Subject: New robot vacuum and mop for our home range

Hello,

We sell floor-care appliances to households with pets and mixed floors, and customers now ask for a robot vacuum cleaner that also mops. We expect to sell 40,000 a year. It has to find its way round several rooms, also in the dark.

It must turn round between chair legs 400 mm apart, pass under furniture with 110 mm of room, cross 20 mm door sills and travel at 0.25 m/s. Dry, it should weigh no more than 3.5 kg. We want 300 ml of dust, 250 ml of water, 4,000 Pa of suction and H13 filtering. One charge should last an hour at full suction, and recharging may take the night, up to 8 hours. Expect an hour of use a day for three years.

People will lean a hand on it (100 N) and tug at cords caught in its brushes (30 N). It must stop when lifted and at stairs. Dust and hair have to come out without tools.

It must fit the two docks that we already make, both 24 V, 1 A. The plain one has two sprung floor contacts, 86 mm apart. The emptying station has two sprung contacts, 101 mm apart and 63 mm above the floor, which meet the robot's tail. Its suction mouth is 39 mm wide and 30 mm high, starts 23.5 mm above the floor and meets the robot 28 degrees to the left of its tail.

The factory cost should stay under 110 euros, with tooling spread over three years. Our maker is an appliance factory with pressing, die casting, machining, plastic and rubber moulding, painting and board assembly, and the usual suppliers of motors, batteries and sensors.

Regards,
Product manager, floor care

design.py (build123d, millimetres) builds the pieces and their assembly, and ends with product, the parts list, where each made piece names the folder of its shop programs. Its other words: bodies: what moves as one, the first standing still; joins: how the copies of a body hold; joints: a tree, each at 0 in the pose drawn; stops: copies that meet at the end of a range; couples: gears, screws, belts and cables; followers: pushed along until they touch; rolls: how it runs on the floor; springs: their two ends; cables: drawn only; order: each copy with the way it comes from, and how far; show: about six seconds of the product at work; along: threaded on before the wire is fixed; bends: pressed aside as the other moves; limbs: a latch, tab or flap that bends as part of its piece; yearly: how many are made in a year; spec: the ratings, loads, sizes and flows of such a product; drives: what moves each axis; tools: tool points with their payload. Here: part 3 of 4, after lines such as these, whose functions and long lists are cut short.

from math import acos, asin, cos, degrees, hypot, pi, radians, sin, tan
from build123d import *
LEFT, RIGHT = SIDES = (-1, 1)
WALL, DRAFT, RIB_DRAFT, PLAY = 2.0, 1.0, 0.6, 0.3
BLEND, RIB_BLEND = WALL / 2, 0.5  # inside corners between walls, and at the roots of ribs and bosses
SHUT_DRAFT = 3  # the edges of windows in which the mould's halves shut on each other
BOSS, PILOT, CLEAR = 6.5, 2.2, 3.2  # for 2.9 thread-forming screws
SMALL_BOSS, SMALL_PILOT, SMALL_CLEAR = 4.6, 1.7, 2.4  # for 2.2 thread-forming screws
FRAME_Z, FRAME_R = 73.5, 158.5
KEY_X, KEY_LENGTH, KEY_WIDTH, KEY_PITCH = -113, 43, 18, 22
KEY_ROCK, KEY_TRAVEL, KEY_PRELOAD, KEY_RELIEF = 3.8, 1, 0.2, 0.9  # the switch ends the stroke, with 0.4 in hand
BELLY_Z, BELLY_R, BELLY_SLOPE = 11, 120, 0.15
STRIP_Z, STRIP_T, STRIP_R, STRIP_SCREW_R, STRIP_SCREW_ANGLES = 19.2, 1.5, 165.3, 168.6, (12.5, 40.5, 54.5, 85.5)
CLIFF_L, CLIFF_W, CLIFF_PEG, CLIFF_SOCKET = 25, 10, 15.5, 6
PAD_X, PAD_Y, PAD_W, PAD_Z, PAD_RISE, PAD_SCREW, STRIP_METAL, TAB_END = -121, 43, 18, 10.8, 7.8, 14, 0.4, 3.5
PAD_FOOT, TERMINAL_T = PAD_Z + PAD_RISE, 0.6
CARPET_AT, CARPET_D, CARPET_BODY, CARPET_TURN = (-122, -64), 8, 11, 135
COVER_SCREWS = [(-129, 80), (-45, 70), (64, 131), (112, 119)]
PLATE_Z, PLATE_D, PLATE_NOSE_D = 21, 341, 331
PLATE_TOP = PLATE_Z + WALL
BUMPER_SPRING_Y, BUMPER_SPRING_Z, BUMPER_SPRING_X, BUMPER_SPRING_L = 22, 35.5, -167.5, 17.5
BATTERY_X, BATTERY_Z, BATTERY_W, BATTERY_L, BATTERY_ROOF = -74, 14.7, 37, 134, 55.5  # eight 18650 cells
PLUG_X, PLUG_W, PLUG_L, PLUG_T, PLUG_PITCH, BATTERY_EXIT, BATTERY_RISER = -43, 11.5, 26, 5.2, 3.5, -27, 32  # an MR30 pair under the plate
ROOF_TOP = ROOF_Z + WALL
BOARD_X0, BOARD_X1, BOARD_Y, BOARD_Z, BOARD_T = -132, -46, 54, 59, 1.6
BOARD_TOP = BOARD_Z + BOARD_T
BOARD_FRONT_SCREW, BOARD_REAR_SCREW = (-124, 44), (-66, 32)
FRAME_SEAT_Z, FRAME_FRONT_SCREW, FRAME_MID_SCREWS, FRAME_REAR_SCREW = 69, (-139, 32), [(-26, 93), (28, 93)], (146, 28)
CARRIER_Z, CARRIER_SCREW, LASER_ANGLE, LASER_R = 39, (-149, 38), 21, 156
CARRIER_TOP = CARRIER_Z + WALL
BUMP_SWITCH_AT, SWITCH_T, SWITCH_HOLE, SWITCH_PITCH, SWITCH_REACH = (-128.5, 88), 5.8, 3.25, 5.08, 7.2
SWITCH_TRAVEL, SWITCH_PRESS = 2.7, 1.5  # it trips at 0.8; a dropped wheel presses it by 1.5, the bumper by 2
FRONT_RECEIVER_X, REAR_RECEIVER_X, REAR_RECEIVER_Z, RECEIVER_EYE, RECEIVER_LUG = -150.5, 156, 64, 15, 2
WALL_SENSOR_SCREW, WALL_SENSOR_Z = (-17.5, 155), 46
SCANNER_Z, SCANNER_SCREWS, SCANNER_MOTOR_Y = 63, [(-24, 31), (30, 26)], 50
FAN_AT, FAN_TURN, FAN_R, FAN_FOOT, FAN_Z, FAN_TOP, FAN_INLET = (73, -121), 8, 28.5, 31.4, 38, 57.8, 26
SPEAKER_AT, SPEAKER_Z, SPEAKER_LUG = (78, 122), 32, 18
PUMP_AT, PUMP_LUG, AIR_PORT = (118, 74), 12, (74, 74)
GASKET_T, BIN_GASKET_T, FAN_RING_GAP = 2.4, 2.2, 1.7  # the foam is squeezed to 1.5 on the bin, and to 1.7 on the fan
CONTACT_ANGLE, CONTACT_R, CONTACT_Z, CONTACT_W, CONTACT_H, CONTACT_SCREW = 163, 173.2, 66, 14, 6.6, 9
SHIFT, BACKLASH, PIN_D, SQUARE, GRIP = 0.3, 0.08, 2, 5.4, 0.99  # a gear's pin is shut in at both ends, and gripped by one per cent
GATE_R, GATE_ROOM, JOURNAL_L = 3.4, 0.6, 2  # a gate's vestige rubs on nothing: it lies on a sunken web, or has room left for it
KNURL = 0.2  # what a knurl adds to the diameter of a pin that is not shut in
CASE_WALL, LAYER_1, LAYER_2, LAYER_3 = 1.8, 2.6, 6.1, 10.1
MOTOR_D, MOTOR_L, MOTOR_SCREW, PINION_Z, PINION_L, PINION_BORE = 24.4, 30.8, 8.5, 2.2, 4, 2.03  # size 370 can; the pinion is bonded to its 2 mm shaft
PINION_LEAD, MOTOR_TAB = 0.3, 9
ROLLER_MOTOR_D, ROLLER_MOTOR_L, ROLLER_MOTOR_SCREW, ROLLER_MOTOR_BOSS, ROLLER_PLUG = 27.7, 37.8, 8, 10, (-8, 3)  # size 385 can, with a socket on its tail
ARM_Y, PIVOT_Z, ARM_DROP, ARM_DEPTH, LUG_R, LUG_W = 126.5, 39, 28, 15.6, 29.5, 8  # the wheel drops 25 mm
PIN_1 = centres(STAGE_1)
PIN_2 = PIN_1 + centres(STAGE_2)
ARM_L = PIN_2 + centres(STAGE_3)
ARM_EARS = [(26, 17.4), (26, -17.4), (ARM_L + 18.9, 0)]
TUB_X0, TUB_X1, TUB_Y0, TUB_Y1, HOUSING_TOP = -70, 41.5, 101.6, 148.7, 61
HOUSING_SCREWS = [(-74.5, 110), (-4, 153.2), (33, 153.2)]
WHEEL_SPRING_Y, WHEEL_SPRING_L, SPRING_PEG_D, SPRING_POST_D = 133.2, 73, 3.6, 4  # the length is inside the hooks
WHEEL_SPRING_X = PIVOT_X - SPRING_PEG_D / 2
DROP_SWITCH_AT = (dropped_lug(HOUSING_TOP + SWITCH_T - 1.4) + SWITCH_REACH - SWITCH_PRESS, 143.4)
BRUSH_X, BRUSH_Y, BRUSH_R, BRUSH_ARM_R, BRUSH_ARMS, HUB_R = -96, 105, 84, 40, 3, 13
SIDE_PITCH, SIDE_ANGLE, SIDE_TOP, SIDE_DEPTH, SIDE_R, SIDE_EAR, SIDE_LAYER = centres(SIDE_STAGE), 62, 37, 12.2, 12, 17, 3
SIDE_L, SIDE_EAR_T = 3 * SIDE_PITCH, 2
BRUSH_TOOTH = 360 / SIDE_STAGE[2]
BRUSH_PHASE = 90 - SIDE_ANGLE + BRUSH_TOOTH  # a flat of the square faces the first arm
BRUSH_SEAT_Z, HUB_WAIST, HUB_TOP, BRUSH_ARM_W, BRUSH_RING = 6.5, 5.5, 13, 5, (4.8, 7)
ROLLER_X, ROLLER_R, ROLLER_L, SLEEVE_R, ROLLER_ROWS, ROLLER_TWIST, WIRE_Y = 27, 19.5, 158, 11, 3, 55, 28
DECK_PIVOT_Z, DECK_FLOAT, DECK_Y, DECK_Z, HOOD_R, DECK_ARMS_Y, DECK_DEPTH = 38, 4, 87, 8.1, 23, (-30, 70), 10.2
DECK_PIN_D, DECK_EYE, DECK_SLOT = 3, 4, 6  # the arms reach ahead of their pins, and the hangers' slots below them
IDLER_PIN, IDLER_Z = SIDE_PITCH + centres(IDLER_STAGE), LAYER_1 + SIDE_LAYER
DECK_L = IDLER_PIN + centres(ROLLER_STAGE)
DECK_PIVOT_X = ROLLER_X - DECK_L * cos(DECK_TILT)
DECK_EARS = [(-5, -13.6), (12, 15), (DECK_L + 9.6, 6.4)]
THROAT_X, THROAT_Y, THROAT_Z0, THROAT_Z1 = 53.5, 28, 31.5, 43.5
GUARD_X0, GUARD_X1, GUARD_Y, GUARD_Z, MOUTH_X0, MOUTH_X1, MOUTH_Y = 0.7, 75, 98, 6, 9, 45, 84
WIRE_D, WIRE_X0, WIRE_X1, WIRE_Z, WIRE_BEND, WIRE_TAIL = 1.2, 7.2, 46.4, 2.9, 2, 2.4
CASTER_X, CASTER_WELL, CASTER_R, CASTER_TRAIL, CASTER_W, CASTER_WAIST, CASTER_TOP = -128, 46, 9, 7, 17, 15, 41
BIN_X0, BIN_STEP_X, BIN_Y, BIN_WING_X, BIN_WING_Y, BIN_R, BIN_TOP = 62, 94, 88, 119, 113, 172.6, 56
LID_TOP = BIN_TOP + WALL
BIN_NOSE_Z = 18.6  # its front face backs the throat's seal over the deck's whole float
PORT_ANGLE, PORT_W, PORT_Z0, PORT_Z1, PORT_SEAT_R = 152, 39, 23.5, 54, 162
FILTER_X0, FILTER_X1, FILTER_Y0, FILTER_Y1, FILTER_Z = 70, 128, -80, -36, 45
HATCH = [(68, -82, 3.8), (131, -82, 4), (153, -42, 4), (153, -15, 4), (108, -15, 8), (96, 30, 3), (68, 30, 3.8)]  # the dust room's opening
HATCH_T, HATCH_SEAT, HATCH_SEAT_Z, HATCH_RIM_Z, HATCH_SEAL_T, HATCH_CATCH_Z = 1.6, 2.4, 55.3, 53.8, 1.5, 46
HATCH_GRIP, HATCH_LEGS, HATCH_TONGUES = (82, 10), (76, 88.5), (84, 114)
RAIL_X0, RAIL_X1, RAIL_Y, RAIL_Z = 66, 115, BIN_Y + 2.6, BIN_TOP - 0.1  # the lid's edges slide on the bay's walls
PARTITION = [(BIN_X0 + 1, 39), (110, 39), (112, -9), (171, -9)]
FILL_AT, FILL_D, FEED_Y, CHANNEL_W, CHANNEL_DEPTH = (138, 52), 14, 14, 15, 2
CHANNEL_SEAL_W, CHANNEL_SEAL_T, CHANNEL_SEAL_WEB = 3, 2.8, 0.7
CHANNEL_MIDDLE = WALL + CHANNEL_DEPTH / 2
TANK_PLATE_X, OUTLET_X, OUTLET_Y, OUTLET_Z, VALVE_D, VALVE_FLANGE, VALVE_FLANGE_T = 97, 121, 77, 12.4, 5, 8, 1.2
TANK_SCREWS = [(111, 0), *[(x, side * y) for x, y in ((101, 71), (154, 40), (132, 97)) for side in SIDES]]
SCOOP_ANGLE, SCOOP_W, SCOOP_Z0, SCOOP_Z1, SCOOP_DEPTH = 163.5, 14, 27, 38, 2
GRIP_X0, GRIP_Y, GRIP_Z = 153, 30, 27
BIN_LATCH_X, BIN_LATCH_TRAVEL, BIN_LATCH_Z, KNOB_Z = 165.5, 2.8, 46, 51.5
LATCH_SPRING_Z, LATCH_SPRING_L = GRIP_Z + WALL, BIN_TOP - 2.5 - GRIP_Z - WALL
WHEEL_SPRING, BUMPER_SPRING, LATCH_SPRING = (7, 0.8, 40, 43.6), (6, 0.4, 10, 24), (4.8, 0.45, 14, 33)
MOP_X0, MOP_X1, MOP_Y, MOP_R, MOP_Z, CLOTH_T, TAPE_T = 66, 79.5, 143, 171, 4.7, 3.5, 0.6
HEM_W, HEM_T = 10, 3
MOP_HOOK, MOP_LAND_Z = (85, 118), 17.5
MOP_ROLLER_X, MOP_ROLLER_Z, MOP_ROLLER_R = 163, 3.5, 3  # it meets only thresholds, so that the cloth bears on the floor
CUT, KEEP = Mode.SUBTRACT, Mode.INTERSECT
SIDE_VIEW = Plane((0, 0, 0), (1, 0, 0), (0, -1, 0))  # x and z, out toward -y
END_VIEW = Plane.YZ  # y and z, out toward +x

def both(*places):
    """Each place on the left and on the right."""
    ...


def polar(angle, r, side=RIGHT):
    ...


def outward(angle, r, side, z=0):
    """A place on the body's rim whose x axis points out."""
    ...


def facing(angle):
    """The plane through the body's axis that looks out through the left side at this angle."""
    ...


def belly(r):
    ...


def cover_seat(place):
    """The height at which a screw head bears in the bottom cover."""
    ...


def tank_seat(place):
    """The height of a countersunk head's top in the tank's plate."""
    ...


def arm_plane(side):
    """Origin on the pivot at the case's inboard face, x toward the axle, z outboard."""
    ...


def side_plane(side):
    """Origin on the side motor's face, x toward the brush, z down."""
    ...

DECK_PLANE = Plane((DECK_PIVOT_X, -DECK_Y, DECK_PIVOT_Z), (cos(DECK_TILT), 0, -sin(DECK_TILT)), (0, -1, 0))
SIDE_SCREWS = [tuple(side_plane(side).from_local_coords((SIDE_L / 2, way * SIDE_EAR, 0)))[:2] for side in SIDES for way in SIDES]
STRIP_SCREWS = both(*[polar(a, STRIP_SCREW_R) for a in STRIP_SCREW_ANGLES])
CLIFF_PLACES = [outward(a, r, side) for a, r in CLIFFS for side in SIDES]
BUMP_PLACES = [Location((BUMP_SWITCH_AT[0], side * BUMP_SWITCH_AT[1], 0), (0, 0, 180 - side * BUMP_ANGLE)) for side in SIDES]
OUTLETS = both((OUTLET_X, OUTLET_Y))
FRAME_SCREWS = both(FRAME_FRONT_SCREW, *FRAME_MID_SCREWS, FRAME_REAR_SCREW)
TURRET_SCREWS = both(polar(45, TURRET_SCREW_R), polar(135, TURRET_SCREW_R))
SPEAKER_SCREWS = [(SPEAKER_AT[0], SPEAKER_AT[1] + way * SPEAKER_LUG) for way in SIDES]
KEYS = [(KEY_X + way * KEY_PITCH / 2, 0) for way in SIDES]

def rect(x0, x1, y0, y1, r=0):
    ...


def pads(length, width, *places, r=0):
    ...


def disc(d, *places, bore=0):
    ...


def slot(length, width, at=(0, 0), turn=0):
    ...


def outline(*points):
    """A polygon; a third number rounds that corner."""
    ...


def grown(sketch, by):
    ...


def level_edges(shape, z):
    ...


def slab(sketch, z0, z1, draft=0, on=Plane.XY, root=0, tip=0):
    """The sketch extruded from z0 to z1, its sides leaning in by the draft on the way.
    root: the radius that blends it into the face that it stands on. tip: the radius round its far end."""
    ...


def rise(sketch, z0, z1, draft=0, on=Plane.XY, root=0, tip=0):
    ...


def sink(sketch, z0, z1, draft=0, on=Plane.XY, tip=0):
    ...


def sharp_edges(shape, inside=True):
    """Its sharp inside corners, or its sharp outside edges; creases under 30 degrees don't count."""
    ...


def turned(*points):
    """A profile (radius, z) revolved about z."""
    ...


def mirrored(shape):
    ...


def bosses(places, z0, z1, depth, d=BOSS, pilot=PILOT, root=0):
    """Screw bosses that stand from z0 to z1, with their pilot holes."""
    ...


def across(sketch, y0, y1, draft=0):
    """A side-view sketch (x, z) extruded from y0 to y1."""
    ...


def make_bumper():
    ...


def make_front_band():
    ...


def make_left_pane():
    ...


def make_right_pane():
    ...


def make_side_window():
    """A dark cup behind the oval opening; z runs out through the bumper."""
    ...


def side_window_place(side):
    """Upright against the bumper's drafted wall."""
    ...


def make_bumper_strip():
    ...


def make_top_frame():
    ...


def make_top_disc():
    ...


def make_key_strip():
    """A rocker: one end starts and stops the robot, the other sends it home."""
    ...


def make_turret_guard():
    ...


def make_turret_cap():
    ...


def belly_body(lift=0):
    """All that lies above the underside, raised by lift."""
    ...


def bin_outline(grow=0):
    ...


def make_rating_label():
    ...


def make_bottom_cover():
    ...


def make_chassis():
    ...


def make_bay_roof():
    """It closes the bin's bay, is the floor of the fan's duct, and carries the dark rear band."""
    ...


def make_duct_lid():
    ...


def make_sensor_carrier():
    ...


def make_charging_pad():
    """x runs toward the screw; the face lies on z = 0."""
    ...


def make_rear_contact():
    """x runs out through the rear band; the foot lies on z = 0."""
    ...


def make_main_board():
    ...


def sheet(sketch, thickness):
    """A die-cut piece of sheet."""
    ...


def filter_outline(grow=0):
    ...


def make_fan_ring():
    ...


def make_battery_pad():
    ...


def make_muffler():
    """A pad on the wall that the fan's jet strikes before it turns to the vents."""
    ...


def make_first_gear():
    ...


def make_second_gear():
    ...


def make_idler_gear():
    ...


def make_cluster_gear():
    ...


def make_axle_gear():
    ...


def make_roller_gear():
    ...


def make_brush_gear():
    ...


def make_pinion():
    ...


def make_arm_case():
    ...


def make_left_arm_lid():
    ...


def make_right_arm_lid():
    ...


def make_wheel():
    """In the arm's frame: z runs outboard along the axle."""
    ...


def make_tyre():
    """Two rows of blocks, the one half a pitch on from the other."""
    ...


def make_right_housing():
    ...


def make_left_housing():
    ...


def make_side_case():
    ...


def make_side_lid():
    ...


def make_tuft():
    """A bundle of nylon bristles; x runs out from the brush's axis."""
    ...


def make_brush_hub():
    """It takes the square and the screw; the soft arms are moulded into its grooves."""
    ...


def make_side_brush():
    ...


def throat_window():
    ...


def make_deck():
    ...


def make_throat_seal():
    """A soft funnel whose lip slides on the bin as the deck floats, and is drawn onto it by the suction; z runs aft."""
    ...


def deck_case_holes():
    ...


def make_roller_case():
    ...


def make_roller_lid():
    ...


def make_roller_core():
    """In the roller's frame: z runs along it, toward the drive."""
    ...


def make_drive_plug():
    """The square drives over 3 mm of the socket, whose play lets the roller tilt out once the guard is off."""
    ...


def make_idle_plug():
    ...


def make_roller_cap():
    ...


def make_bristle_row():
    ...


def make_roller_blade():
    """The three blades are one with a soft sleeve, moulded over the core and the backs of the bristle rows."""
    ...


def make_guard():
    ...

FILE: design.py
def guard_wire(clinched):
    """A staple that keeps cords and fringes out of the roller; its ends are folded over inside the guard."""
    top = GUARD_Z + WALL + 1
    with BuildPart() as p:
        with BuildLine(SIDE_VIEW) as path:
            FilletPolyline((WIRE_X0, top - WIRE_D), (WIRE_X0, WIRE_Z), (WIRE_X1, WIRE_Z), (WIRE_X1, top - WIRE_D), radius=WIRE_BEND)
            for x, way in ((WIRE_X0, 1), (WIRE_X1, -1)):
                if clinched:
                    FilletPolyline((x, top - WIRE_D), (x, top), (x + way * WIRE_TAIL, top), radius=WIRE_D - 0.01)
                else:
                    Line((x, top - WIRE_D), (x, top + WIRE_TAIL - WIRE_D * (2 - pi / 2)))
        line = Wire(path.edges())
        with BuildSketch(Plane(line @ 0, z_dir=line % 0)):
            Circle(WIRE_D / 2)
        sweep(path=line)
    return p.part


def make_guard_wire():
    return guard_wire(True)


def make_scraper():
    return sheet(rect(-MOUTH_Y + 1.5, MOUTH_Y - 1.5, 0.6, GUARD_Z + 1.5) - pads(3, 8, *[(side * WIRE_Y, 0.4) for side in SIDES]), 1)


# The caster

def caster_pin_way(side):
    at = (CASTER_TRAIL, CASTER_R)
    return across(disc(PIN_D, at), side * 8, side * 12) + across(disc(2.6, at), side * 12, side * 24)


def caster_bowl(inset=0):
    """It leans back from its rim to the roller, so that its front is a ramp."""
    with BuildPart() as p:
        for x, z, r in ((4 - 0.4 * inset, 5.5 + inset, 15 - 0.4 * inset), (0, CASTER_WAIST, 21.6 - inset)):
            with BuildSketch(Plane.XY.offset(z)):
                with Locations((x, 0)):
                    Circle(r)
        loft(ruled=True)
    return p.part


def make_caster_fork():
    roof = 2 * CASTER_R + 0.8
    with BuildPart() as p:
        add(caster_bowl())
        add(Pos(-0.8, 0, 0) * caster_bowl() & slab(pads(30, 1.2, (-19, 0), *both((-19, 9))), 6, CASTER_WAIST))  # ribs on the leading face
        room = caster_bowl(1.6)
        add(room.fillet(BLEND, room.edges().group_by(Axis.Z)[0]), mode=CUT)
        add(turned((20, CASTER_WAIST), (21.6, CASTER_WAIST), (21.5, 19), (20.1, 19)))
        rise(pads(23.4, CASTER_W + 4.4, (CASTER_TRAIL, 0), r=8.6), 7, roof + 1.5, DRAFT)
        sink(pads(20.2, CASTER_W + 1.2, (CASTER_TRAIL, 0), r=7), 5.5, roof, DRAFT, tip=BLEND)
        rise(disc(8.8), roof + 1.5, PLATE_Z - 0.05)
        bosses([(0, 0)], PLATE_Z - 0.05, CASTER_TOP + 0.2, 10, 6.2)  # the stem runs in 20 mm of bush
        sink(disc(3, (0, 0)), roof - 0.5, CASTER_TOP - 11.5, DRAFT)
        add([caster_pin_way(side) for side in SIDES], mode=CUT)
    return p.part


def make_caster_roller():
    half = CASTER_W / 2
    with BuildPart() as p:
        with BuildSketch(Plane.XZ):
            with BuildLine():
                ThreePointArc((5.4, -half), (CASTER_R, 0), (5.4, half))
                Polyline((5.4, half), (1.1, half), (1.1, -half), (5.4, -half))
            make_face()
        revolve(axis=Axis.Z)
        for way in SIDES:
            sink(disc(8.6, bore=5), way * half, way * 1, 2)
    return p.part


# The bin and tank

def grip_recess(grow=0):
    recess = slab(rect(GRIP_X0 - grow, 180, -GRIP_Y - grow, GRIP_Y + grow, 4 + grow), 10, GRIP_Z + grow, DRAFT, tip=BLEND + grow)
    return recess if grow else recess & slab(disc(2 * (BIN_R - 3.4)), 10, GRIP_Z, DRAFT, tip=BLEND)


def bin_body(inset=0):
    body = slab(bin_outline(-inset), BIN_TOP, 5, DRAFT) & slab(disc(2 * (BIN_R - inset)), BIN_TOP, 5, DRAFT) & belly_body(2 * inset)
    step = slab(rect(50, BIN_STEP_X + 0.2 + inset, -120, 120), 5, BIN_NOSE_Z + inset, DRAFT, tip=BLEND + inset)
    return body - step - grip_recess(inset)


def port_cutters():
    """The emptying port in the outer wall, and the smaller opening in the flap's seat behind it."""
    y, half = polar(PORT_ANGLE, BIN_R - 1, LEFT)[1], -PORT_W / 2 * cos(radians(PORT_ANGLE))
    return [slab(rect(y - half, y + half, PORT_Z0, PORT_Z1, 1), 120, 200, on=END_VIEW) - slab(disc(2 * (BIN_R - 3)), 10, 60),
            slab(rect(y - half + 8, y + half - 1, PORT_Z0 + 4, PORT_Z1 - 8, 2), 120, 200, on=END_VIEW) & slab(rect(-60, 60, 10, 60), PORT_SEAT_R - 3, 250, on=facing(PORT_ANGLE))]


def latch_notch():
    return slab(rect(BIN_LATCH_X, 180, -7.6, 7.6), BIN_TOP, KNOB_Z - BIN_LATCH_TRAVEL, SHUT_DRAFT)

def scoops():
    """A hollow in the rear wall on each side of the finger pocket."""
    y = polar(SCOOP_ANGLE, BIN_R)[1]
    hollow = turned((BIN_R - 0.5 - SCOOP_DEPTH, SCOOP_Z0), (180, SCOOP_Z0), (180, SCOOP_Z1), (BIN_R - 0.2, SCOOP_Z1))
    return [hollow & slab(pads(SCOOP_W, SCOOP_Z1 - SCOOP_Z0 + 4, (side * y, (SCOOP_Z0 + SCOOP_Z1) / 2 + 1.9), r=1.5), 150, 190, on=END_VIEW) for side in SIDES]


def tank_plate_outline(grow=0):
    edge = grow - 2.6
    return ((bin_outline(edge) & disc(2 * (BIN_R + edge)) & rect(TANK_PLATE_X - grow, 190, -120, 120))
            - rect(GRIP_X0 + edge, 190, edge - GRIP_Y, GRIP_Y - edge, 4 - edge))


def channel(inset=0):
    """It leads the water from the tank's one hole to both outlets."""
    return slot(2 * OUTLET_Y + CHANNEL_W - 2 * inset, CHANNEL_W - 2 * inset, (OUTLET_X, 0), 90)


def make_bin():
    """The dust room on the left takes 300 ml beside its filter; the tank on the right takes 250 ml of water."""
    with BuildPart() as p:
        add(bin_body())
        with BuildSketch() as walls:
            with BuildLine():
                Polyline(*PARTITION)
            trace(line_width=2.5)
            add(disc(2.5, *PARTITION[1:3]))
            add(rect(BIN_LATCH_X - 6.6, 172, -10.25, 10.25) - rect(BIN_LATCH_X - 4.1, 173, -7.75, 7.75))
            add(outward(PORT_ANGLE, PORT_SEAT_R, LEFT) * (rect(-2.5, 9, -PORT_W / 2 - 3.5, PORT_W / 2 + 3.5) - rect(0, 10, -PORT_W / 2 - 1, PORT_W / 2 + 1)))
        rooms = (bin_body(WALL) & slab(pads(400, 2 * (BIN_WING_Y - 2 * WALL)), BIN_TOP, 5, DRAFT)) - slab(walls.sketch, 10, BIN_TOP + 1, RIB_DRAFT)
        add([room.fillet(BLEND, sharp_edges(room, inside=False) - level_edges(room, BIN_TOP)) for room in rooms.solids()], mode=CUT)
        rise(disc(3.5, (BIN_LATCH_X, 0)), LATCH_SPRING_Z, BIN_LATCH_Z + 3, RIB_DRAFT)  # the latch spring's peg
        rise(pads(2.6, SCOOP_W + 4, *[outward(SCOOP_ANGLE, BIN_R - 2.7, side) for side in SIDES]), belly(BIN_R) + WALL, SCOOP_Z1 - 3, RIB_DRAFT)  # backs the scoops
        add([throat_window(), *port_cutters(), latch_notch(), *scoops()], mode=CUT)
        # the recess for the plate, the roofed channel over it, its feed hole and the screws' blind bosses
        add(slab(channel(-1.6), 5, 30) & (belly_body(WALL) - belly_body(WALL + CHANNEL_DEPTH + 1.6)))
        add([slab(tank_plate_outline(0.2), 5, 30) - belly_body(WALL), slab(channel(), 5, 30) - belly_body(WALL + CHANNEL_DEPTH)], mode=CUT)
        sink(disc(3, (OUTLET_X, FEED_Y)), BELLY_Z, BELLY_Z + 4 * WALL)
        sink(pads(2 * GATE_ROOM, 8, (TANK_PLATE_X, 0)), BELLY_Z, BELLY_Z + WALL)  # room for the vestige of the plate's gate
        for place in TANK_SCREWS:
            rise(disc(SMALL_BOSS, place), tank_seat(place) + 2.8, tank_seat(place) + 8.7, RIB_DRAFT)
            sink(disc(SMALL_PILOT, place), tank_seat(place), tank_seat(place) + 7.2)
    return p.part


def make_tank_plate():
    """It shuts the channel under the tank, and carries the two outlets."""
    with BuildPart() as p:
        add(slab(tank_plate_outline(), 5, 30) & (belly_body() - belly_body(WALL)))
        with BuildSketch() as grooves:
            with BuildLine():
                FilletPolyline((123, -57), (138.5, 0), (123, 57), radius=30)
                for side in SIDES:
                    Line((OUTLET_X + 2.5, side * (OUTLET_Y - 7)), (137, side * 31))
            trace(line_width=2.2)
            add(disc(3.6, *both((123, 57), (137, 31))))
        add(slab(grooves.sketch, 5, 30) - belly_body(0.7), mode=CUT)
        add(slab(disc(VALVE_FLANGE + 3.4, *OUTLETS), OUTLET_Z, 30) - belly_body(WALL / 2))
        sink(disc(VALVE_FLANGE + 0.4, *OUTLETS), OUTLET_Z + WALL, 30)
        sink(disc(VALVE_D, *OUTLETS), 5, 30)
        for place in TANK_SCREWS:
            add(Pos(*place, tank_seat(place)) * turned((0, -3), (2.25, -3), (2.25, 0.2), (SMALL_CLEAR / 2, 1.25), (SMALL_CLEAR / 2, 4), (0, 4)), mode=CUT)
    return p.part


def make_channel_seal():
    """Two lips stand on the plate and one meets the channel's roof; the web between them bends, so that the plate stays flat."""
    ring = lambda width: channel(0.1 + (CHANNEL_SEAL_W - width) / 2) - channel(0.1 + (CHANNEL_SEAL_W + width) / 2)
    band = lambda width, z0, z1: slab(ring(width), 5, 30) & (belly_body(CHANNEL_MIDDLE + z0) - belly_body(CHANNEL_MIDDLE + z1))
    tip, web = CHANNEL_SEAL_T / 2, CHANNEL_SEAL_WEB / 2
    with BuildPart() as p:
        add(band(CHANNEL_SEAL_W, -tip, web))
        add(band(CHANNEL_SEAL_W - 2 * CHANNEL_SEAL_WEB, -2 * tip, -web), mode=CUT)
        add(band(CHANNEL_SEAL_WEB, 0, tip))
    return p.part


def hatch_outline(grow=0):
    return grown(outline(*HATCH), grow)


def make_bin_lid():
    with BuildPart() as p:
        rise(bin_outline() & disc(2 * BIN_R), BIN_TOP, LID_TOP)
        rise(rect(RAIL_X0 + 1, BIN_WING_X + 2, -RAIL_Y, RAIL_Y, 2), BIN_TOP, LID_TOP)  # the edges that ride on the rails
        add(across(outline((BIN_X0, LID_TOP), (BIN_X0, LID_TOP - 1), (BIN_X0 + 2.4, LID_TOP)), -BIN_Y, BIN_Y), mode=CUT)  # leads it under the gaskets
        # the filler plug, the air valve and the hatch lie flush in it; the hatch's rim and two lips locate it on the bin
        dish = lambda grow: disc(FILL_D + 7 + grow, FILL_AT) + slot(18 + grow, 8 + grow, (FILL_AT[0] + 9, FILL_AT[1]))
        for under, foot, recess, floor in ((dish(3), BIN_TOP - 1, dish(0), LID_TOP - 1), (hatch_outline(HATCH_SEAT + 1.5), HATCH_RIM_Z, hatch_outline(HATCH_SEAT), HATCH_SEAT_Z),
                                           (disc(VALVE_FLANGE + 3, AIR_PORT), BIN_TOP - VALVE_FLANGE_T, disc(VALVE_FLANGE + 0.4, AIR_PORT), LID_TOP - VALVE_FLANGE_T)):
            rise(under, BIN_TOP, foot)
            sink(recess, LID_TOP, floor)
        rise(pads(1.6, 20, (BIN_X0 + WALL + 1, 52)) + pads(20, 1.6, (104, BIN_Y - WALL - 1)), BIN_TOP, BIN_TOP - 1.2)
        sink(disc(FILL_D, FILL_AT) + disc(VALVE_D, AIR_PORT) + pads(4.6, 11, (BIN_LATCH_X, 0)) + hatch_outline(), HATCH_RIM_Z, LID_TOP)
        sink(rect(HATCH[2][0], HATCH[2][0] + HATCH_SEAT - PLAY + GATE_ROOM, HATCH[2][1] + 5, HATCH[3][1] - 5), LID_TOP, LID_TOP - HATCH_T)  # room for the vestige of the hatch's gate
        edge = HATCH[-1][1]
        rise(rect(HATCH_LEGS[0] - 4, HATCH_LEGS[1] + 4, edge, edge + 1.8), HATCH_RIM_Z, HATCH_CATCH_Z, RIB_DRAFT)  # the hatch's legs catch under it
    return p.part


def make_hatch_seal():
    return sheet(hatch_outline(HATCH_SEAT - 0.2) - hatch_outline(0.2), HATCH_SEAL_T)


def make_filter_frame():
    """The dust room's hatch. Pinched by its grip, it swings up about its two tongues and comes away with both filters."""
    under, near, far = LID_TOP - HATCH_T, HATCH[-1][1], HATCH[0][1]
    with BuildPart() as p:
        rise(hatch_outline(HATCH_SEAT - PLAY), under, LID_TOP)
        rise(filter_outline(1.6), under, FILTER_Z - 1.4, DRAFT, root=RIB_BLEND, tip=WALL)
        sink(filter_outline(0.13), LID_TOP, FILTER_Z, DRAFT, tip=HATCH_T / 2)
        with BuildSketch() as grille:
            with Locations(((FILTER_X0 + FILTER_X1) / 2, (FILTER_Y0 + FILTER_Y1) / 2)):
                with GridLocations(13.4, 19.6, 4, 2):
                    RectangleRounded(11.6, 17.8, 1)
        sink(grille.sketch, FILTER_Z - 2, FILTER_Z)
        rise(pads(22.8, 33.2, HATCH_GRIP, r=4.4), under, LID_TOP - 11.4, DRAFT, root=HATCH_T / 2, tip=WALL)
        sink(pads(20, 14, *[(HATCH_GRIP[0], HATCH_GRIP[1] + way * 8.2) for way in SIDES], r=3), LID_TOP, LID_TOP - 10, DRAFT, tip=HATCH_T / 2)
        tongue = outline((far + 1, HATCH_RIM_Z - 0.1), (far - 0.8, HATCH_RIM_Z - 0.1), (far - 0.8, HATCH_RIM_Z - 1.1), (far + 1, HATCH_RIM_Z - 2.9))
        add([slab(tongue, x - 6, x + 6, on=END_VIEW) for x in HATCH_TONGUES])
        leg = outline((near - 1.6, under), (near - 0.2, under), (near - 0.2, HATCH_CATCH_Z + 0.25), (near + 0.65, HATCH_CATCH_Z - 0.6), (near + 0.65, HATCH_CATCH_Z - 0.9),
                      (near - 0.5, HATCH_CATCH_Z - 2.9), (near - 1.3, HATCH_CATCH_Z - 2.9))
        add([slab(leg, x - 4, x + 4, on=END_VIEW) & slab(pads(7, 10, (x, near)), under, 40, RIB_DRAFT) for x in HATCH_LEGS])
    return p.part


def make_bin_latch():
    """Pressing its knob down takes the barb out of the bay's roof."""
    with BuildPart() as p:
        rise(pads(7.8, 15, r=0.5), KNOB_Z, BIN_TOP - 0.05, RIB_DRAFT)
        rise(pads(7.8, 15, r=0.5), KNOB_Z, BIN_LATCH_Z, RIB_DRAFT)
        rise(rect(3, 9, -7, 7), KNOB_Z, BIN_TOP - 1.6)
        add(across(outline((8.2, KNOB_Z), (12.1, KNOB_Z), (11.9, 61, 3), (8.4, 61)), -8, 8) & slab(rect(7, 14, -7, 7, 2), KNOB_Z, 62, DRAFT))
        add(across(outline((-2, BIN_TOP - 0.05), (2, BIN_TOP - 0.05), (1.95, ROOF_TOP), (1.4, ROOF_TOP), (-1.95, LID_TOP + 0.4)), -6, 6) & slab(rect(-3, 3, -5, 5), 55, 62, DRAFT))
        sink(pads(5.4, 11.6), BIN_LATCH_Z, BIN_TOP - 2.5, RIB_DRAFT)
    return p.part


def make_inlet_flap():
    return sheet(rect(-THROAT_Y - 2, THROAT_Y + 2, THROAT_Z0 - 1.5, THROAT_Z1 + 8, 1.5), 0.5)


def make_emptying_flap():
    return sheet(rect(-PORT_W / 2 + 1, PORT_W / 2 - 1, PORT_Z0 + 1, PORT_Z1 - 1, 1.5), 1.5)


def make_foam_filter():
    return sheet(filter_outline(), 3)


def make_fill_plug():
    with BuildPart() as p:
        r = FILL_D / 2
        add(turned((r + 3, 1), (r + 3, 0), (r + 0.3, 0), (r + 0.3, -2.1), (r + 0.8, -2.6), (r + 0.8, -3), (r - 0.8, -4.5), (0, -4.5), (0, -3), (r - 1.8, -3), (r - 1.6, 1)))
        rise(slot(14, 7, (r + 3, 0)) - disc(FILL_D), 0, 1)
    return p.part


# The mop

def mop_outline(inset=0, front=MOP_X1):
    return disc(2 * (MOP_R - inset)) & rect(front + inset, 180, inset - MOP_Y, MOP_Y - inset)


def mop_hook_blank():
    """Each hook tapers like the steel that comes up through its window."""
    return slab(pads(9, 260, (MOP_HOOK[0], 0)), MOP_Z, 21, SHUT_DRAFT)


def mop_hook_windows(top=MOP_Z + WALL):
    x, y = MOP_HOOK
    edge = lambda z: y + 3.2 - (z - MOP_Z) * tan(radians(SHUT_DRAFT))
    window = slab(outline((y + 1.5, MOP_Z), (edge(MOP_Z), MOP_Z), (edge(top), top), (y + 1.5, top)), x - 5, x + 5, on=END_VIEW) & mop_hook_blank()
    return [window, mirrored(window)]


def mop_pin_way():
    at = (MOP_ROLLER_X, MOP_ROLLER_Z)
    return across(disc(PIN_D, at), -9, 9) + across(disc(PIN_D + 0.3, at), 9, 170)


def make_mop_plate():
    top, (x, y) = MOP_Z + WALL, MOP_HOOK
    with BuildPart() as p:
        rise(mop_outline(front=MOP_X0) - rect(60, MOP_X1, -GUARD_Y - 4, GUARD_Y + 4), MOP_Z, top)
        rise(mop_outline() - mop_outline(1.6), MOP_Z, MOP_Z - 2 * TAPE_T + 0.05)
        rise(pads(1.8, MOP_Y - GUARD_Y - 4, *both((MOP_X0 + 0.9, (MOP_Y + GUARD_Y + 4) / 2))), top, BELLY_Z - 0.3, DRAFT)
        rise(pads(27, 1.6, *both((94.5, 25), (94.5, 48))), top, BELLY_Z - 0.2, DRAFT)  # the belly presses the cloth down through these
        rise(pads(12, 1.8, *both((x, y - 4.5))), top, MOP_LAND_Z - 2.95, DRAFT)
        posts = both((MOP_X0 + 1.8, GUARD_Y + 8))
        rise(disc(3, *posts), top, belly(hypot(*posts[0])) - PLAY, DRAFT)  # they meet the belly, so that the tail does not droop
        sink(pads(12, 18, *OUTLETS, r=3), MOP_Z, top)  # each outlet drips through its window straight onto its half of the cloth
        for side in SIDES:  # hooks into the bottom cover; a pull of about 16 N lets their 30 degree ramps go
            catch = MOP_LAND_Z + 0.05
            hook = outline(*[(side * (y + u), z) for u, z in [(0, top), (1.5, top), (1.5, catch - 0.35), (2.3, catch + 1.05), (2.3, catch + 1.3), (1.3, catch + 3), (0.3, catch + 3)]])
            add(slab(hook, x - 5, x + 5, on=END_VIEW) & mop_hook_blank())
        add(mop_hook_windows(), mode=CUT)
        rise(pads(12, 16.4, (MOP_ROLLER_X, 0), r=1), MOP_Z, 1.3, DRAFT)
        sink(pads(8.4, 9, (MOP_ROLLER_X, 0)), 1, top, DRAFT)
        add(mop_pin_way(), mode=CUT)
    return p.part


def make_mop_roller():
    with BuildPart() as p:
        add(turned((1.1, -4), (MOP_ROLLER_R - 0.6, -4), (MOP_ROLLER_R, 0), (MOP_ROLLER_R - 0.6, 4), (1.1, 4)))
    return p.part


def make_mop_cloth():
    return sheet(mop_outline(front=MOP_X1 + HEM_W) - rect(MOP_ROLLER_X - 8, 180, -9, 9, 1.5), CLOTH_T)


def make_cloth_hem():
    return sheet(rect(MOP_X1, MOP_X1 + HEM_W, -MOP_Y, MOP_Y), HEM_T)


def make_tape():
    return sheet(pads(20, 40), TAPE_T)


# Springs

def coil(spring, length):
    outer, wire = spring[:2]
    return tube(outer, outer - 2 * wire, length)


def make_wheel_spring():
    return coil(WHEEL_SPRING, WHEEL_SPRING_L)


def make_bumper_spring():
    return coil(BUMPER_SPRING, BUMPER_SPRING_L)


def make_latch_spring():
    return coil(LATCH_SPRING, LATCH_SPRING_L)


# Bought parts

def screw(d, length, head, height, point):
    with BuildPart() as p:
        add(turned((0, -length), (d / 2 - 0.4 * point, -length), (d / 2, point - length), (d / 2, 0), (head / 2, 0), (head / 2, 0.55 * height), (0.33 * head, height), (0, height)))
        sink(pads(0.55 * head, 0.13 * head) + pads(0.13 * head, 0.55 * head), height, 0.4 * height)
    return p.part


def make_tapping_screw(d, length):
    return screw(d, length, round(1.9 * d, 1), round(0.83 * d, 1), 0.8 * d)


def make_countersunk_screw(d, length):
    """z = 0 at the top of its head."""
    with BuildPart() as p:
        add(turned((0, -length), (0.18 * d, -length), (d / 2, 0.8 * d - length), (d / 2, -0.6 * d), (0.98 * d, -0.12 * d), (0.98 * d, 0), (0, 0)))
        sink(pads(d, 0.25 * d) + pads(0.25 * d, d), 0, -0.35 * d)
    return p.part


def make_pin(d, length):
    with BuildPart() as p:
        rise(disc(d), 0, length)
        chamfer(p.edges().filter_by(GeomType.CIRCLE), 0.1 * d)
    return p.part


def make_knurled_pin(d, length, z0, z1):
    with BuildPart() as p:
        add(make_pin(d, length))
        rise(outline(*[polar(15 * k, (d + KNURL * (-1) ** k) / 2) for k in range(24)]), z0, z1)
    return p.part


def tube(d, bore, length):
    with BuildPart() as p:
        rise(disc(d, bore=bore), 0, length)
    return p.part


def make_motor(encoder=False):
    with BuildPart() as p:
        rise(disc(MOTOR_D), 0, -MOTOR_L)
        chamfer(p.edges().group_by(Axis.Z)[-1], 0.6)
        rise(disc(6.4), 0, 1.7)
        sink(disc(3, *both((0, MOTOR_SCREW))), 0, -4)
        if encoder:
            rise(disc(MOTOR_D - 1), -MOTOR_L, -MOTOR_L - 2.6)
            rise(pads(4, 12, (-8.6, 0)), -MOTOR_L - 2.6, -MOTOR_L - 6)
        else:
            rise(pads(0.6, 2.4, (-MOTOR_TAB, 0), (MOTOR_TAB, 0)), -MOTOR_L, -MOTOR_L - 2)
        sink(disc(2.05), 1.7, -MOTOR_L - 2.6)
    return p.part


def make_roller_motor():
    with BuildPart() as p:
        rise(disc(ROLLER_MOTOR_D), 0, -ROLLER_MOTOR_L)
        chamfer(p.edges().group_by(Axis.Z)[-1], 0.6)
        rise(disc(ROLLER_MOTOR_BOSS), 0, 1.7)
        sink(disc(2.5, *both((0, ROLLER_MOTOR_SCREW))), 0, -4)
        rise(pads(6, 4.5, ROLLER_PLUG), -ROLLER_MOTOR_L, -ROLLER_MOTOR_L - 6)
        sink(disc(2.05), 1.7, -ROLLER_MOTOR_L)
    return p.part


def make_motor_shaft(encoder=False, length=MOTOR_L):
    with BuildPart() as p:
        rise(disc(2), 7, -length - 3.4 * encoder)
        if encoder:
            rise(disc(12), -length - 3.4, -length - 6)
    return p.part


def make_battery():
    with BuildPart() as p:
        add(across(pads(BATTERY_W, BATTERY_W, (0, BATTERY_W / 2), r=9.2), -BATTERY_L / 2, BATTERY_L / 2))
    return p.part


def make_battery_plug():
    with BuildPart() as p:
        add(across(pads(PLUG_W, PLUG_T, (0, -PLUG_T / 2), r=1), -PLUG_L / 2, PLUG_L / 2))
    return p.part


def make_scanner_base():
    with BuildPart() as p:
        rise(disc(66), 0, 8)
        rise(slot(SCANNER_MOTOR_Y + 10, 26, (0, SCANNER_MOTOR_Y / 2 + 8), 90), 4, 8)
        rise(disc(MOTOR_D, (0, SCANNER_MOTOR_Y)), -3, 4)
        rise(disc(10, (0, SCANNER_MOTOR_Y)), 8, 10)
        for x, y in both(*SCANNER_SCREWS):
            rise(slot(16, 8, (0.9 * x, 0.9 * y), degrees(acos(x / hypot(x, y))) * (1 if y > 0 else -1)), 0, WALL)
        sink(disc(CLEAR, *both(*SCANNER_SCREWS)), 0, WALL)
        sink(disc(25.1), 8, 2)
    return p.part


def make_scanner_head():
    with BuildPart() as p:
        add(turned((0, 2.1), (12.5, 2.1), (12.5, 8.6), (31.5, 8.6), (31.5, 28), (29.5, 30), (0, 30)))
        sink(pads(7, 6, (-11, 22.5), (11, 22.5), r=1.5), -25, -33, on=SIDE_VIEW)  # laser and lens
    return p.part


def make_fan():
    height = FAN_TOP - FAN_Z
    with BuildPart() as p:
        rise(disc(2 * FAN_R) + rect(0, FAN_R + 0.5, -13.6, 8), 0, height)
        rise(disc(28), 0, -5)
        rise(disc(40), -5, FAN_FOOT - FAN_Z)
        sink(disc(2 * FAN_R - 2.6) + rect(0, FAN_R + 1, -12.3, 6.7), 1.5, height - 1.5)
        sink(disc(FAN_INLET), height - 2, height)
        sink(disc(3.05), 2, -5)
    return p.part


def make_impeller():
    with BuildPart() as p:
        rise(disc(3), -4.9, 3)
        rise(disc(50), 2.5, 3.7)
        with PolarLocations(17.5, 9):
            rise(Rot(0, 0, 50) * pads(17, 1), 3.7, 15)
        rise(disc(50, bore=FAN_INLET), 15, 16.2)
    return p.part


def make_cliff_sensor():
    """x runs outward; z = 0 at the chassis' underside."""
    with BuildPart() as p:
        rise(pads(CLIFF_W, CLIFF_L, r=1), 0, -4.6)
        rise(pads(6, 2 * CLIFF_PEG + 5), 0, -1.5)
        sink(pads(CLIFF_W, 0.8), -4.6, -4)
        sink(disc(2, *both((0, CLIFF_PEG))), 0, -1.5)
        rise(pads(4.3, 7), 0, CLIFF_SOCKET)  # its socket stands through the chassis
    return p.part


def make_carpet_sensor():
    with BuildPart() as p:
        rise(disc(CARPET_D), 0, -7)
        rise(disc(CARPET_BODY), 0, -4.4)
        rise(rect(4, 8, -3, 3), -1.5, -4.4)  # its socket
    return p.part


def make_ring_terminal():
    """x runs toward its wire."""
    with BuildPart() as p:
        rise(disc(6, bore=2.7) + rect(2, 10, -1.6, 1.6), 0, -TERMINAL_T)
        rise(disc(3.2, (0, -1.7), bore=1.7), 5.5, 10, on=END_VIEW)
    return p.part


def make_antenna():
    with BuildPart() as p:
        rise(pads(40, 8, r=1), 0, 0.3)
        rise(rect(-20, -15, -1, 1), 0.3, 2)
    return p.part


def make_wall_sensor():
    with BuildPart() as p:
        rise(rect(-24.5, -6.5, -5, 1.5), -13, 13)
        rise(slot(12, 6, (-3, 0)), -1, 1)
        sink(disc(SMALL_CLEAR), -1, 1)
        add(across(disc(5, (-15.5, -6), (-15.5, 6)), 1.5, 2.2))
    return p.part


def make_line_laser():
    with BuildPart() as p:
        rise(pads(12, 18, r=1), 0, 13)
        rise(disc(8, (0, 6.5)), 6, 8, on=END_VIEW)
        sink(disc(SMALL_PILOT, *both((-2, 5))), 0, 6)
    return p.part


def make_receiver():
    with BuildPart() as p:
        rise(rect(4, 11, -RECEIVER_EYE - 3.5, RECEIVER_EYE + 3.5), 0, 6.4)
        rise(slot(9, 6, (1.5, 0)), 0, RECEIVER_LUG)
        rise(disc(4, *[(side * RECEIVER_EYE, 3.2) for side in SIDES]), 11, 12.5, on=END_VIEW)
        sink(disc(SMALL_CLEAR), 0, RECEIVER_LUG)
    return p.part


def make_switch():
    """A subminiature microswitch lying flat; its plunger points along x."""
    with BuildPart() as p:
        rise(rect(-2.2, 4.4, -6.4, 6.4), 0, SWITCH_T)
        sink(disc(SMALL_CLEAR, *both((0, SWITCH_HOLE))), 0, SWITCH_T)
        sink(rect(-0.6, 4.4, -1.05, 1.05), 1.35, SWITCH_T - 1.35)
    return p.part


def make_switch_plunger():
    with BuildPart() as p:
        rise(rect(SWITCH_TRAVEL - 0.6, SWITCH_REACH, -1, 1), 1.4, SWITCH_T - 1.4)
    return p.part


def make_key_switch():
    with BuildPart() as p:
        rise(pads(6, 6), 0, 3.5)
        sink(disc(3.9), 3.5, 2 - KEY_TRAVEL)
    return p.part


def make_key_button():
    with BuildPart() as p:
        rise(disc(3.3), 2, 5)
    return p.part


def make_speaker():
    with BuildPart() as p:
        rise(disc(28), 0, 5)
        rise(slot(2 * SPEAKER_LUG + 6, 6, turn=90), 0, 1.5)
        add(turned((0, 3), (6, 3), (12.5, 5), (0, 5)), mode=CUT)
        sink(disc(SMALL_CLEAR, *both((0, SPEAKER_LUG))), 0, 2)
    return p.part


def make_pump():
    with BuildPart() as p:
        rise(rect(-12, 4, -8.5, 8.5, 1), 0.2, 11)
        rise(disc(15.5, (0, 5.6)) & rect(-9, 9, 0.2, 11), 4, 24, on=END_VIEW)
        rise(disc(3, (0, 5.6)), -12, -17, on=END_VIEW)
        sink(disc(1.5, (5.5, 5.6)), -12, -10, on=END_VIEW)  # its intake
        rise(slot(2 * PUMP_LUG + 5, 6, turn=90), 4.5, 6)
        sink(disc(SMALL_CLEAR, *both((0, PUMP_LUG))), 4, 7)
    return p.part


def make_elbow():
    with BuildPart() as p:
        rise(disc(3.95), -WALL, 0)
        rise(disc(6), 0, 8.5)
        rise(disc(3, (0, 5.6)), 0, 8, on=END_VIEW)
        sink(disc(2), -WALL, 6.6)
        sink(disc(1.8, (0, 5.6)), 0, 8, on=END_VIEW)
    return p.part


def make_drip_valve():
    with BuildPart() as p:
        r, top = VALVE_D / 2, WALL + VALVE_FLANGE_T
        add(turned((0.9, -1), (r - 0.1, -1), (r + 0.6, -0.1), (r + 0.1, -0.1), (r + 0.1, WALL), (VALVE_FLANGE / 2, WALL), (VALVE_FLANGE / 2, top), (1.5, top)))
    return p.part


def make_hepa_filter():
    with BuildPart() as p:
        rise(filter_outline(), 0, 10)
        pleats = [(FILTER_X0 + 3 + 4 * k, 9.9) for k in range(14)]
        for x, z in pleats:
            add(across(outline((x - 1.5, z + 0.2), (x + 1.5, z + 0.2), (x, 1)), FILTER_Y0 + 2, FILTER_Y1 - 2), mode=CUT)
    return p.part


# Where the pieces sit

FLIP = Rot(180, 0, 0)
ARMS = [arm_plane(side).location for side in SIDES]
SIDE_DRIVES = [side_plane(side).location for side in SIDES]
DECK_DRIVE = DECK_PLANE.location
MOTORS = [*ARMS, *SIDE_DRIVES, DECK_DRIVE]
AXLES = [arm * Pos(ARM_L, 0, 0) for arm in ARMS]
BRUSHES = [Location((BRUSH_X, side * BRUSH_Y, 0), (0, 0, -side * BRUSH_PHASE)) for side in SIDES]
ROLLER = DECK_DRIVE * Pos(DECK_L, 0, -DECK_Y)
IDLE_END = Plane((ROLLER_X, DECK_Y + 0.4, ROLLER_R), (1, 0, 0), (0, 1, 0)).location
BEARINGS = [*[place * Pos(0, 0, -4) for place in (*AXLES, DECK_DRIVE * Pos(DECK_L, 0, 0))], IDLE_END]
FAN = Location((*FAN_AT, FAN_Z), (0, 0, FAN_TURN))
SWITCHES = [*[Location((x, y, HOUSING_TOP), (0, 0, 180)) for x, y in both(DROP_SWITCH_AT)], *[Pos(0, 0, CARRIER_TOP) * place for place in BUMP_PLACES]]
LASERS = [outward(LASER_ANGLE, LASER_R, side, CARRIER_TOP) for side in SIDES]
CONTACTS = [outward(CONTACT_ANGLE, CONTACT_R, side, CONTACT_Z) for side in SIDES]
SPRING_Z = PIVOT_Z + LUG_R
WING_WALL = Edge.make_line((BIN_WING_X - 2.1, -BIN_Y - 3), (125.4, -BIN_WING_Y - 3))
MUFFLER = Plane(WING_WALL @ 0.62, (WING_WALL % 0).cross(Vector(0, 0, 1)), (0, 0, 1)).location


def leaning(x, z, lean):
    """A sheet that lies on a drafted wall which passes through x at height z."""
    return Pos(x, 0, z) * Rot(0, -lean, 0) * Pos(0, 0, -z) * END_VIEW.location


def along_x(x, y, z):
    return Pos(x, y, z) * Rot(0, 90, 0)


def along_y(x, y, z):
    return Pos(x, y, z) * Rot(-90, 0, 0)


if __name__ == "__main__":
    long_screw, small_long_screw, small_screw = make_tapping_screw(2.9, 9.5), make_tapping_screw(2.2, 13), make_tapping_screw(2.2, 6.5)
    motor_screw, gear_pin, short_pin, deck_gear_pin, pivot_pin = screw(3, 5, 5.6, 2.4, 0.4), make_pin(2, 13.8), make_pin(2, 11.8), make_pin(2, 9.8), make_knurled_pin(DECK_PIN_D, 14, 5.2, 8.8)
    wheel_motor, wheel_shaft, motor, shaft, pinion = make_motor(True), make_motor_shaft(True), make_motor(), make_motor_shaft(), make_pinion()
    arm_case, first_gear, second_gear, axle_gear, wheel, tyre = make_arm_case(), make_first_gear(), make_second_gear(), make_axle_gear(), make_wheel(), make_tyre()
    side_case, side_lid, cluster_gear, brush_gear, side_brush, tuft = make_side_case(), make_side_lid(), make_cluster_gear(), make_brush_gear(), make_side_brush(), make_tuft()
    outer_ring, inner_ring, bristles, wire = tube(16, 10.7, 5), tube(10.6, 8, 5), make_bristle_row(), make_guard_wire()
    wheel_spring, bumper_spring, brush_hub = make_wheel_spring(), make_bumper_spring(), make_brush_hub()
    roller_motor_screw, tank_screw, terminal, valve = screw(2.5, 5, 5, 2.1, 0.3), make_countersunk_screw(2.2, 6.5), make_ring_terminal(), make_drip_valve()
    switch, plunger, key_switch, key_button = make_switch(), make_switch_plunger(), make_key_switch(), make_key_button()
    cliff, laser, receiver, wall_sensor, window = make_cliff_sensor(), make_line_laser(), make_receiver(), make_wall_sensor(), make_side_window()

    pad, contact, fan_ring, battery_pad, tape = make_charging_pad(), make_rear_contact(), make_fan_ring(), make_battery_pad(), make_tape()
    assembly = Compound(children=[
        Location() * make_chassis(),  # Chassis-1
        Location() * make_bottom_cover(),  # Bottom cover-1
        Pos(0, 0, BELLY_Z) * make_rating_label(),  # Rating label-1
        Location() * make_top_frame(),  # Top frame-1
        Location() * make_top_disc(),  # Top disc-1
        Location() * make_turret_guard(),  # Turret guard-1
        Location() * make_turret_cap(),  # Turret cap-1
        Pos(KEY_X, 0, 0) * make_key_strip(),  # Key strip-1
        Location() * make_bumper(),  # Bumper-1
        Location() * make_front_band(),  # Front band-1
        Location() * make_left_pane(),  # Left pane-1
        Location() * make_right_pane(),  # Right pane-1
        *[side_window_place(side) * window for side in SIDES],  # Side window
        Location() * make_bumper_strip(),  # Bumper strip-1
        *[along_x(BUMPER_SPRING_X, side * BUMPER_SPRING_Y, BUMPER_SPRING_Z) * bumper_spring for side in SIDES],  # Bumper spring
        *[Pos(x, y, STRIP_Z) * FLIP * small_screw for x, y in STRIP_SCREWS],  # Strip screw
        *[Pos(x, y, cover_seat((x, y))) * FLIP * long_screw for x, y in both(*COVER_SCREWS)],  # Cover screw
        *[Pos(x, y, FRAME_SEAT_Z + WALL) * long_screw for x, y in FRAME_SCREWS],  # Frame screw
        *[Pos(x, y, FRAME_Z) * FLIP * small_screw for x, y in TURRET_SCREWS],  # Turret screw
        *[arm * arm_case for arm in ARMS],  # Arm case
        ARMS[0] * make_left_arm_lid(),  # Left arm lid-1
        ARMS[1] * make_right_arm_lid(),  # Right arm lid-1
        *[arm * wheel_motor for arm in ARMS],  # Wheel motor
        *[arm * wheel_shaft for arm in ARMS],  # Wheel motor shaft
        *[place * Pos(0, 0, PINION_Z) * pinion for place in MOTORS],  # Pinion
        *[place * Pos(0, way * MOTOR_SCREW, WALL) * motor_screw for place in MOTORS[:4] for way in SIDES],  # Motor screw
        *[arm * Pos(x, 0, z) * gear_pin for arm in ARMS for x, z in ((PIN_1, 1), (PIN_2, 2.4))],  # Arm pin
        *[place * Pos(PIN_1, 0, LAYER_1) * first_gear for place in ARMS],  # First gear
        *[arm * Pos(PIN_2, 0, LAYER_2) * second_gear for arm in ARMS],  # Second gear
        *[axle * axle_gear for axle in AXLES],  # Axle gear
        *[place * outer_ring for place in BEARINGS],  # Bearing outer ring
        *[place * inner_ring for place in BEARINGS],  # Bearing inner ring
        *[arm * Pos(x, y, ARM_DEPTH + CASE_WALL) * small_screw for arm in ARMS for x, y in ARM_EARS],  # Arm screw
        *[axle * wheel for axle in AXLES],  # Wheel
        *[axle * tyre for axle in AXLES],  # Tyre
        *[axle * Pos(0, 0, -14) * FLIP * long_screw for axle in AXLES],  # Wheel screw
        Location() * make_left_housing(),  # Left housing-1
        Location() * make_right_housing(),  # Right housing-1
        *[Pos(x, y, PIVOT_Z + WALL) * long_screw for x, y in both(*HOUSING_SCREWS)],  # Housing screw
        *[along_x(WHEEL_SPRING_X, side * WHEEL_SPRING_Y, SPRING_Z) * wheel_spring for side in SIDES],  # Wheel spring
        *[place * switch for place in SWITCHES],  # Switch
        *[place * plunger for place in SWITCHES],  # Switch plunger
        *[place * Pos(0, way * SWITCH_HOLE, SWITCH_T) * small_long_screw for place in SWITCHES[2:] for way in SIDES],  # Switch screw
        *[place * side_case for place in SIDE_DRIVES],  # Side case
        *[place * side_lid for place in SIDE_DRIVES],  # Side lid
        *[place * motor for place in SIDE_DRIVES],  # Side motor
        *[place * shaft for place in SIDE_DRIVES],  # Side motor shaft
        *[place * Pos(SIDE_PITCH * (k + 1), 0, 1) * short_pin for place in SIDE_DRIVES for k in range(3)],  # Side pin
        *[place * Pos(SIDE_PITCH * (k + 1), 0, LAYER_1 + k * SIDE_LAYER) * cluster_gear for place in SIDE_DRIVES for k in range(2)],  # Cluster gear
        *[place * Location((SIDE_L, 0, 0), (0, 0, side * BRUSH_TOOTH)) * brush_gear for side, place in zip(SIDES, SIDE_DRIVES)],  # Brush gear
        *[Pos(x, y, SIDE_TOP - SIDE_DEPTH + SIDE_EAR_T) * long_screw for x, y in SIDE_SCREWS],  # Side drive screw
        *[place * brush_hub for place in BRUSHES],  # Brush hub
        *[place * side_brush for place in BRUSHES],  # Side brush
        *[place * Rot(0, 0, k * 360 / BRUSH_ARMS) * tuft for place in BRUSHES for k in range(BRUSH_ARMS)],  # Tuft
        *[place * Pos(0, 0, BRUSH_SEAT_Z - 1.8) * FLIP * long_screw for place in BRUSHES],  # Brush screw
        Location() * make_deck(),  # Deck-1
        *[along_y(DECK_PIVOT_X, y - 7, DECK_PIVOT_Z) * pivot_pin for y in DECK_ARMS_Y],  # Deck pin
        leaning(THROAT_X, (THROAT_Z0 + THROAT_Z1) / 2, DRAFT) * make_throat_seal(),  # Throat seal-1
        DECK_DRIVE * make_roller_case(),  # Roller case-1
        DECK_DRIVE * make_roller_lid(),  # Roller lid-1
        DECK_DRIVE * make_roller_motor(),  # Roller motor-1
        DECK_DRIVE * make_motor_shaft(length=ROLLER_MOTOR_L),  # Roller motor shaft-1
        *[DECK_DRIVE * Pos(0, way * ROLLER_MOTOR_SCREW, WALL) * roller_motor_screw for way in SIDES],  # Roller motor screw
        *[DECK_DRIVE * Pos(x, 0, 1) * deck_gear_pin for x in (SIDE_PITCH, IDLER_PIN)],  # Roller drive pin
        DECK_DRIVE * Pos(SIDE_PITCH, 0, LAYER_1) * cluster_gear,  # Cluster gear-5
        DECK_DRIVE * Pos(IDLER_PIN, 0, IDLER_Z) * make_idler_gear(),  # Idler gear-1
        DECK_DRIVE * Pos(DECK_L, 0, 0) * make_roller_gear(),  # Roller gear-1
        *[DECK_DRIVE * Pos(x, y, DECK_DEPTH + CASE_WALL) * small_screw for x, y in DECK_EARS],  # Roller lid screw
        *[DECK_DRIVE * Pos(x, y, WALL) * small_screw for x, y in deck_case_holes()],  # Roller case screw
        ROLLER * make_roller_core(),  # Roller core-1
        ROLLER * Pos(0, 0, ROLLER_L / 2) * make_drive_plug(),  # Drive plug-1
        ROLLER * FLIP * Pos(0, 0, ROLLER_L / 2) * make_idle_plug(),  # Idle plug-1
        ROLLER * make_roller_blade(),  # Roller blade-1
        *[ROLLER * Rot(0, 0, k * 360 / ROLLER_ROWS) * bristles for k in range(ROLLER_ROWS)],  # Bristle row
        IDLE_END * make_roller_cap(),  # Roller cap-1
        Location() * make_guard(),  # Guard-1
        *[Pos(0, side * WIRE_Y, 0) * wire for side in SIDES],  # Guard wire
        END_VIEW.offset(MOUTH_X1 - 1).location * make_scraper(),  # Scraper-1
        Pos(CASTER_X, 0, 0) * make_caster_fork(),  # Caster fork-1
        along_y(CASTER_X + CASTER_TRAIL, 0, CASTER_R) * make_caster_roller(),  # Caster roller-1
        along_y(CASTER_X + CASTER_TRAIL, -12, CASTER_R) * make_knurled_pin(PIN_D, 24, 21.2, 23.6),  # Caster pin-1
        Pos(CASTER_X, 0, CASTER_TOP + 0.2) * tube(9, 3.2, 0.8),  # Caster washer-1
        Pos(CASTER_X, 0, CASTER_TOP + 1) * long_screw,  # Caster screw-1
        Pos(BATTERY_X, 0, BATTERY_Z) * make_battery(),  # Battery-1
        *[Pos(BATTERY_X, 0, z) * battery_pad for z in (BATTERY_Z - 2, BATTERY_Z + BATTERY_W)],  # Battery pad
        Pos(PLUG_X, 0, PLATE_Z) * make_battery_plug(),  # Battery plug-1
        Pos(0, 0, BOARD_Z) * make_main_board(),  # Main board-1
        *[Pos(x, y, BOARD_TOP) * key_switch for x, y in KEYS],  # Key switch
        *[Pos(x, y, BOARD_TOP - KEY_PRELOAD) * key_button for x, y in KEYS],  # Key button
        *[Pos(x, y, BOARD_TOP) * small_screw for x, y in both(BOARD_FRONT_SCREW, BOARD_REAR_SCREW)],  # Board screw
        Location() * make_sensor_carrier(),  # Sensor carrier-1
        *[Pos(x, y, CARRIER_TOP) * long_screw for x, y in both(CARRIER_SCREW)],  # Carrier screw
        *[place * laser for place in LASERS],  # Line laser
        *[place * Pos(-2, way * 5, -WALL) * FLIP * small_screw for place in LASERS for way in SIDES],  # Laser screw
        Location((FRONT_RECEIVER_X, 0, CARRIER_TOP), (0, 0, 180)) * receiver,  # Beacon receiver-1
        Pos(REAR_RECEIVER_X, 0, REAR_RECEIVER_Z) * receiver,  # Beacon receiver-2
        *[Pos(x, 0, z + RECEIVER_LUG) * small_screw for x, z in ((FRONT_RECEIVER_X, CARRIER_TOP), (REAR_RECEIVER_X, REAR_RECEIVER_Z))],  # Receiver screw
        *[Location((x, y, WALL_SENSOR_Z), (180 * (y < 0), 0, 0)) * wall_sensor for x, y in both(WALL_SENSOR_SCREW)],  # Wall sensor
        *[Pos(x, y, WALL_SENSOR_Z + 1) * small_screw for x, y in both(WALL_SENSOR_SCREW)],  # Wall sensor screw
        *[Pos(0, 0, PLATE_Z) * place * cliff for place in CLIFF_PLACES],  # Cliff sensor
        Location((*CARPET_AT, PLATE_Z), (0, 0, CARPET_TURN)) * make_carpet_sensor(),  # Carpet sensor-1
        *[Pos(x, y, PAD_Z) * pad for x, y in both((PAD_X, PAD_Y))],  # Charging pad
        *[place * contact for place in CONTACTS],  # Rear contact
        *[Location((PAD_X + PAD_SCREW, side * PAD_Y, PAD_FOOT), (0, 0, -side * 90)) * terminal for side in SIDES],  # Ring terminal
        *[Pos(PAD_X + PAD_SCREW, side * PAD_Y, PAD_FOOT - TERMINAL_T) * FLIP * small_screw for side in SIDES],  # Pad screw
        *[place * Pos(-CONTACT_SCREW, 0, STRIP_METAL) * small_screw for place in CONTACTS],  # Contact screw
        Pos(0, 0, SCANNER_Z) * make_scanner_base(),  # Scanner base-1
        Pos(0, 0, SCANNER_Z) * make_scanner_head(),  # Scanner head-1
        *[Pos(x, y, SCANNER_Z + WALL) * long_screw for x, y in both(*SCANNER_SCREWS)],  # Scanner screw
        FAN * make_fan(),  # Fan-1
        FAN * make_impeller(),  # Impeller-1
        *[Pos(*FAN_AT, z) * fan_ring for z in (FAN_FOOT - GASKET_T, FAN_TOP)],  # Fan ring
        MUFFLER * leaning(0, PLATE_TOP, RIB_DRAFT) * make_muffler(),  # Muffler-1
        Pos(*SPEAKER_AT, SPEAKER_Z) * make_speaker(),  # Speaker-1
        *[Pos(x, y, SPEAKER_Z + 1.5) * small_screw for x, y in SPEAKER_SCREWS],  # Speaker screw
        Location() * make_bay_roof(),  # Bay roof-1
        Location() * make_duct_lid(),  # Duct lid-1
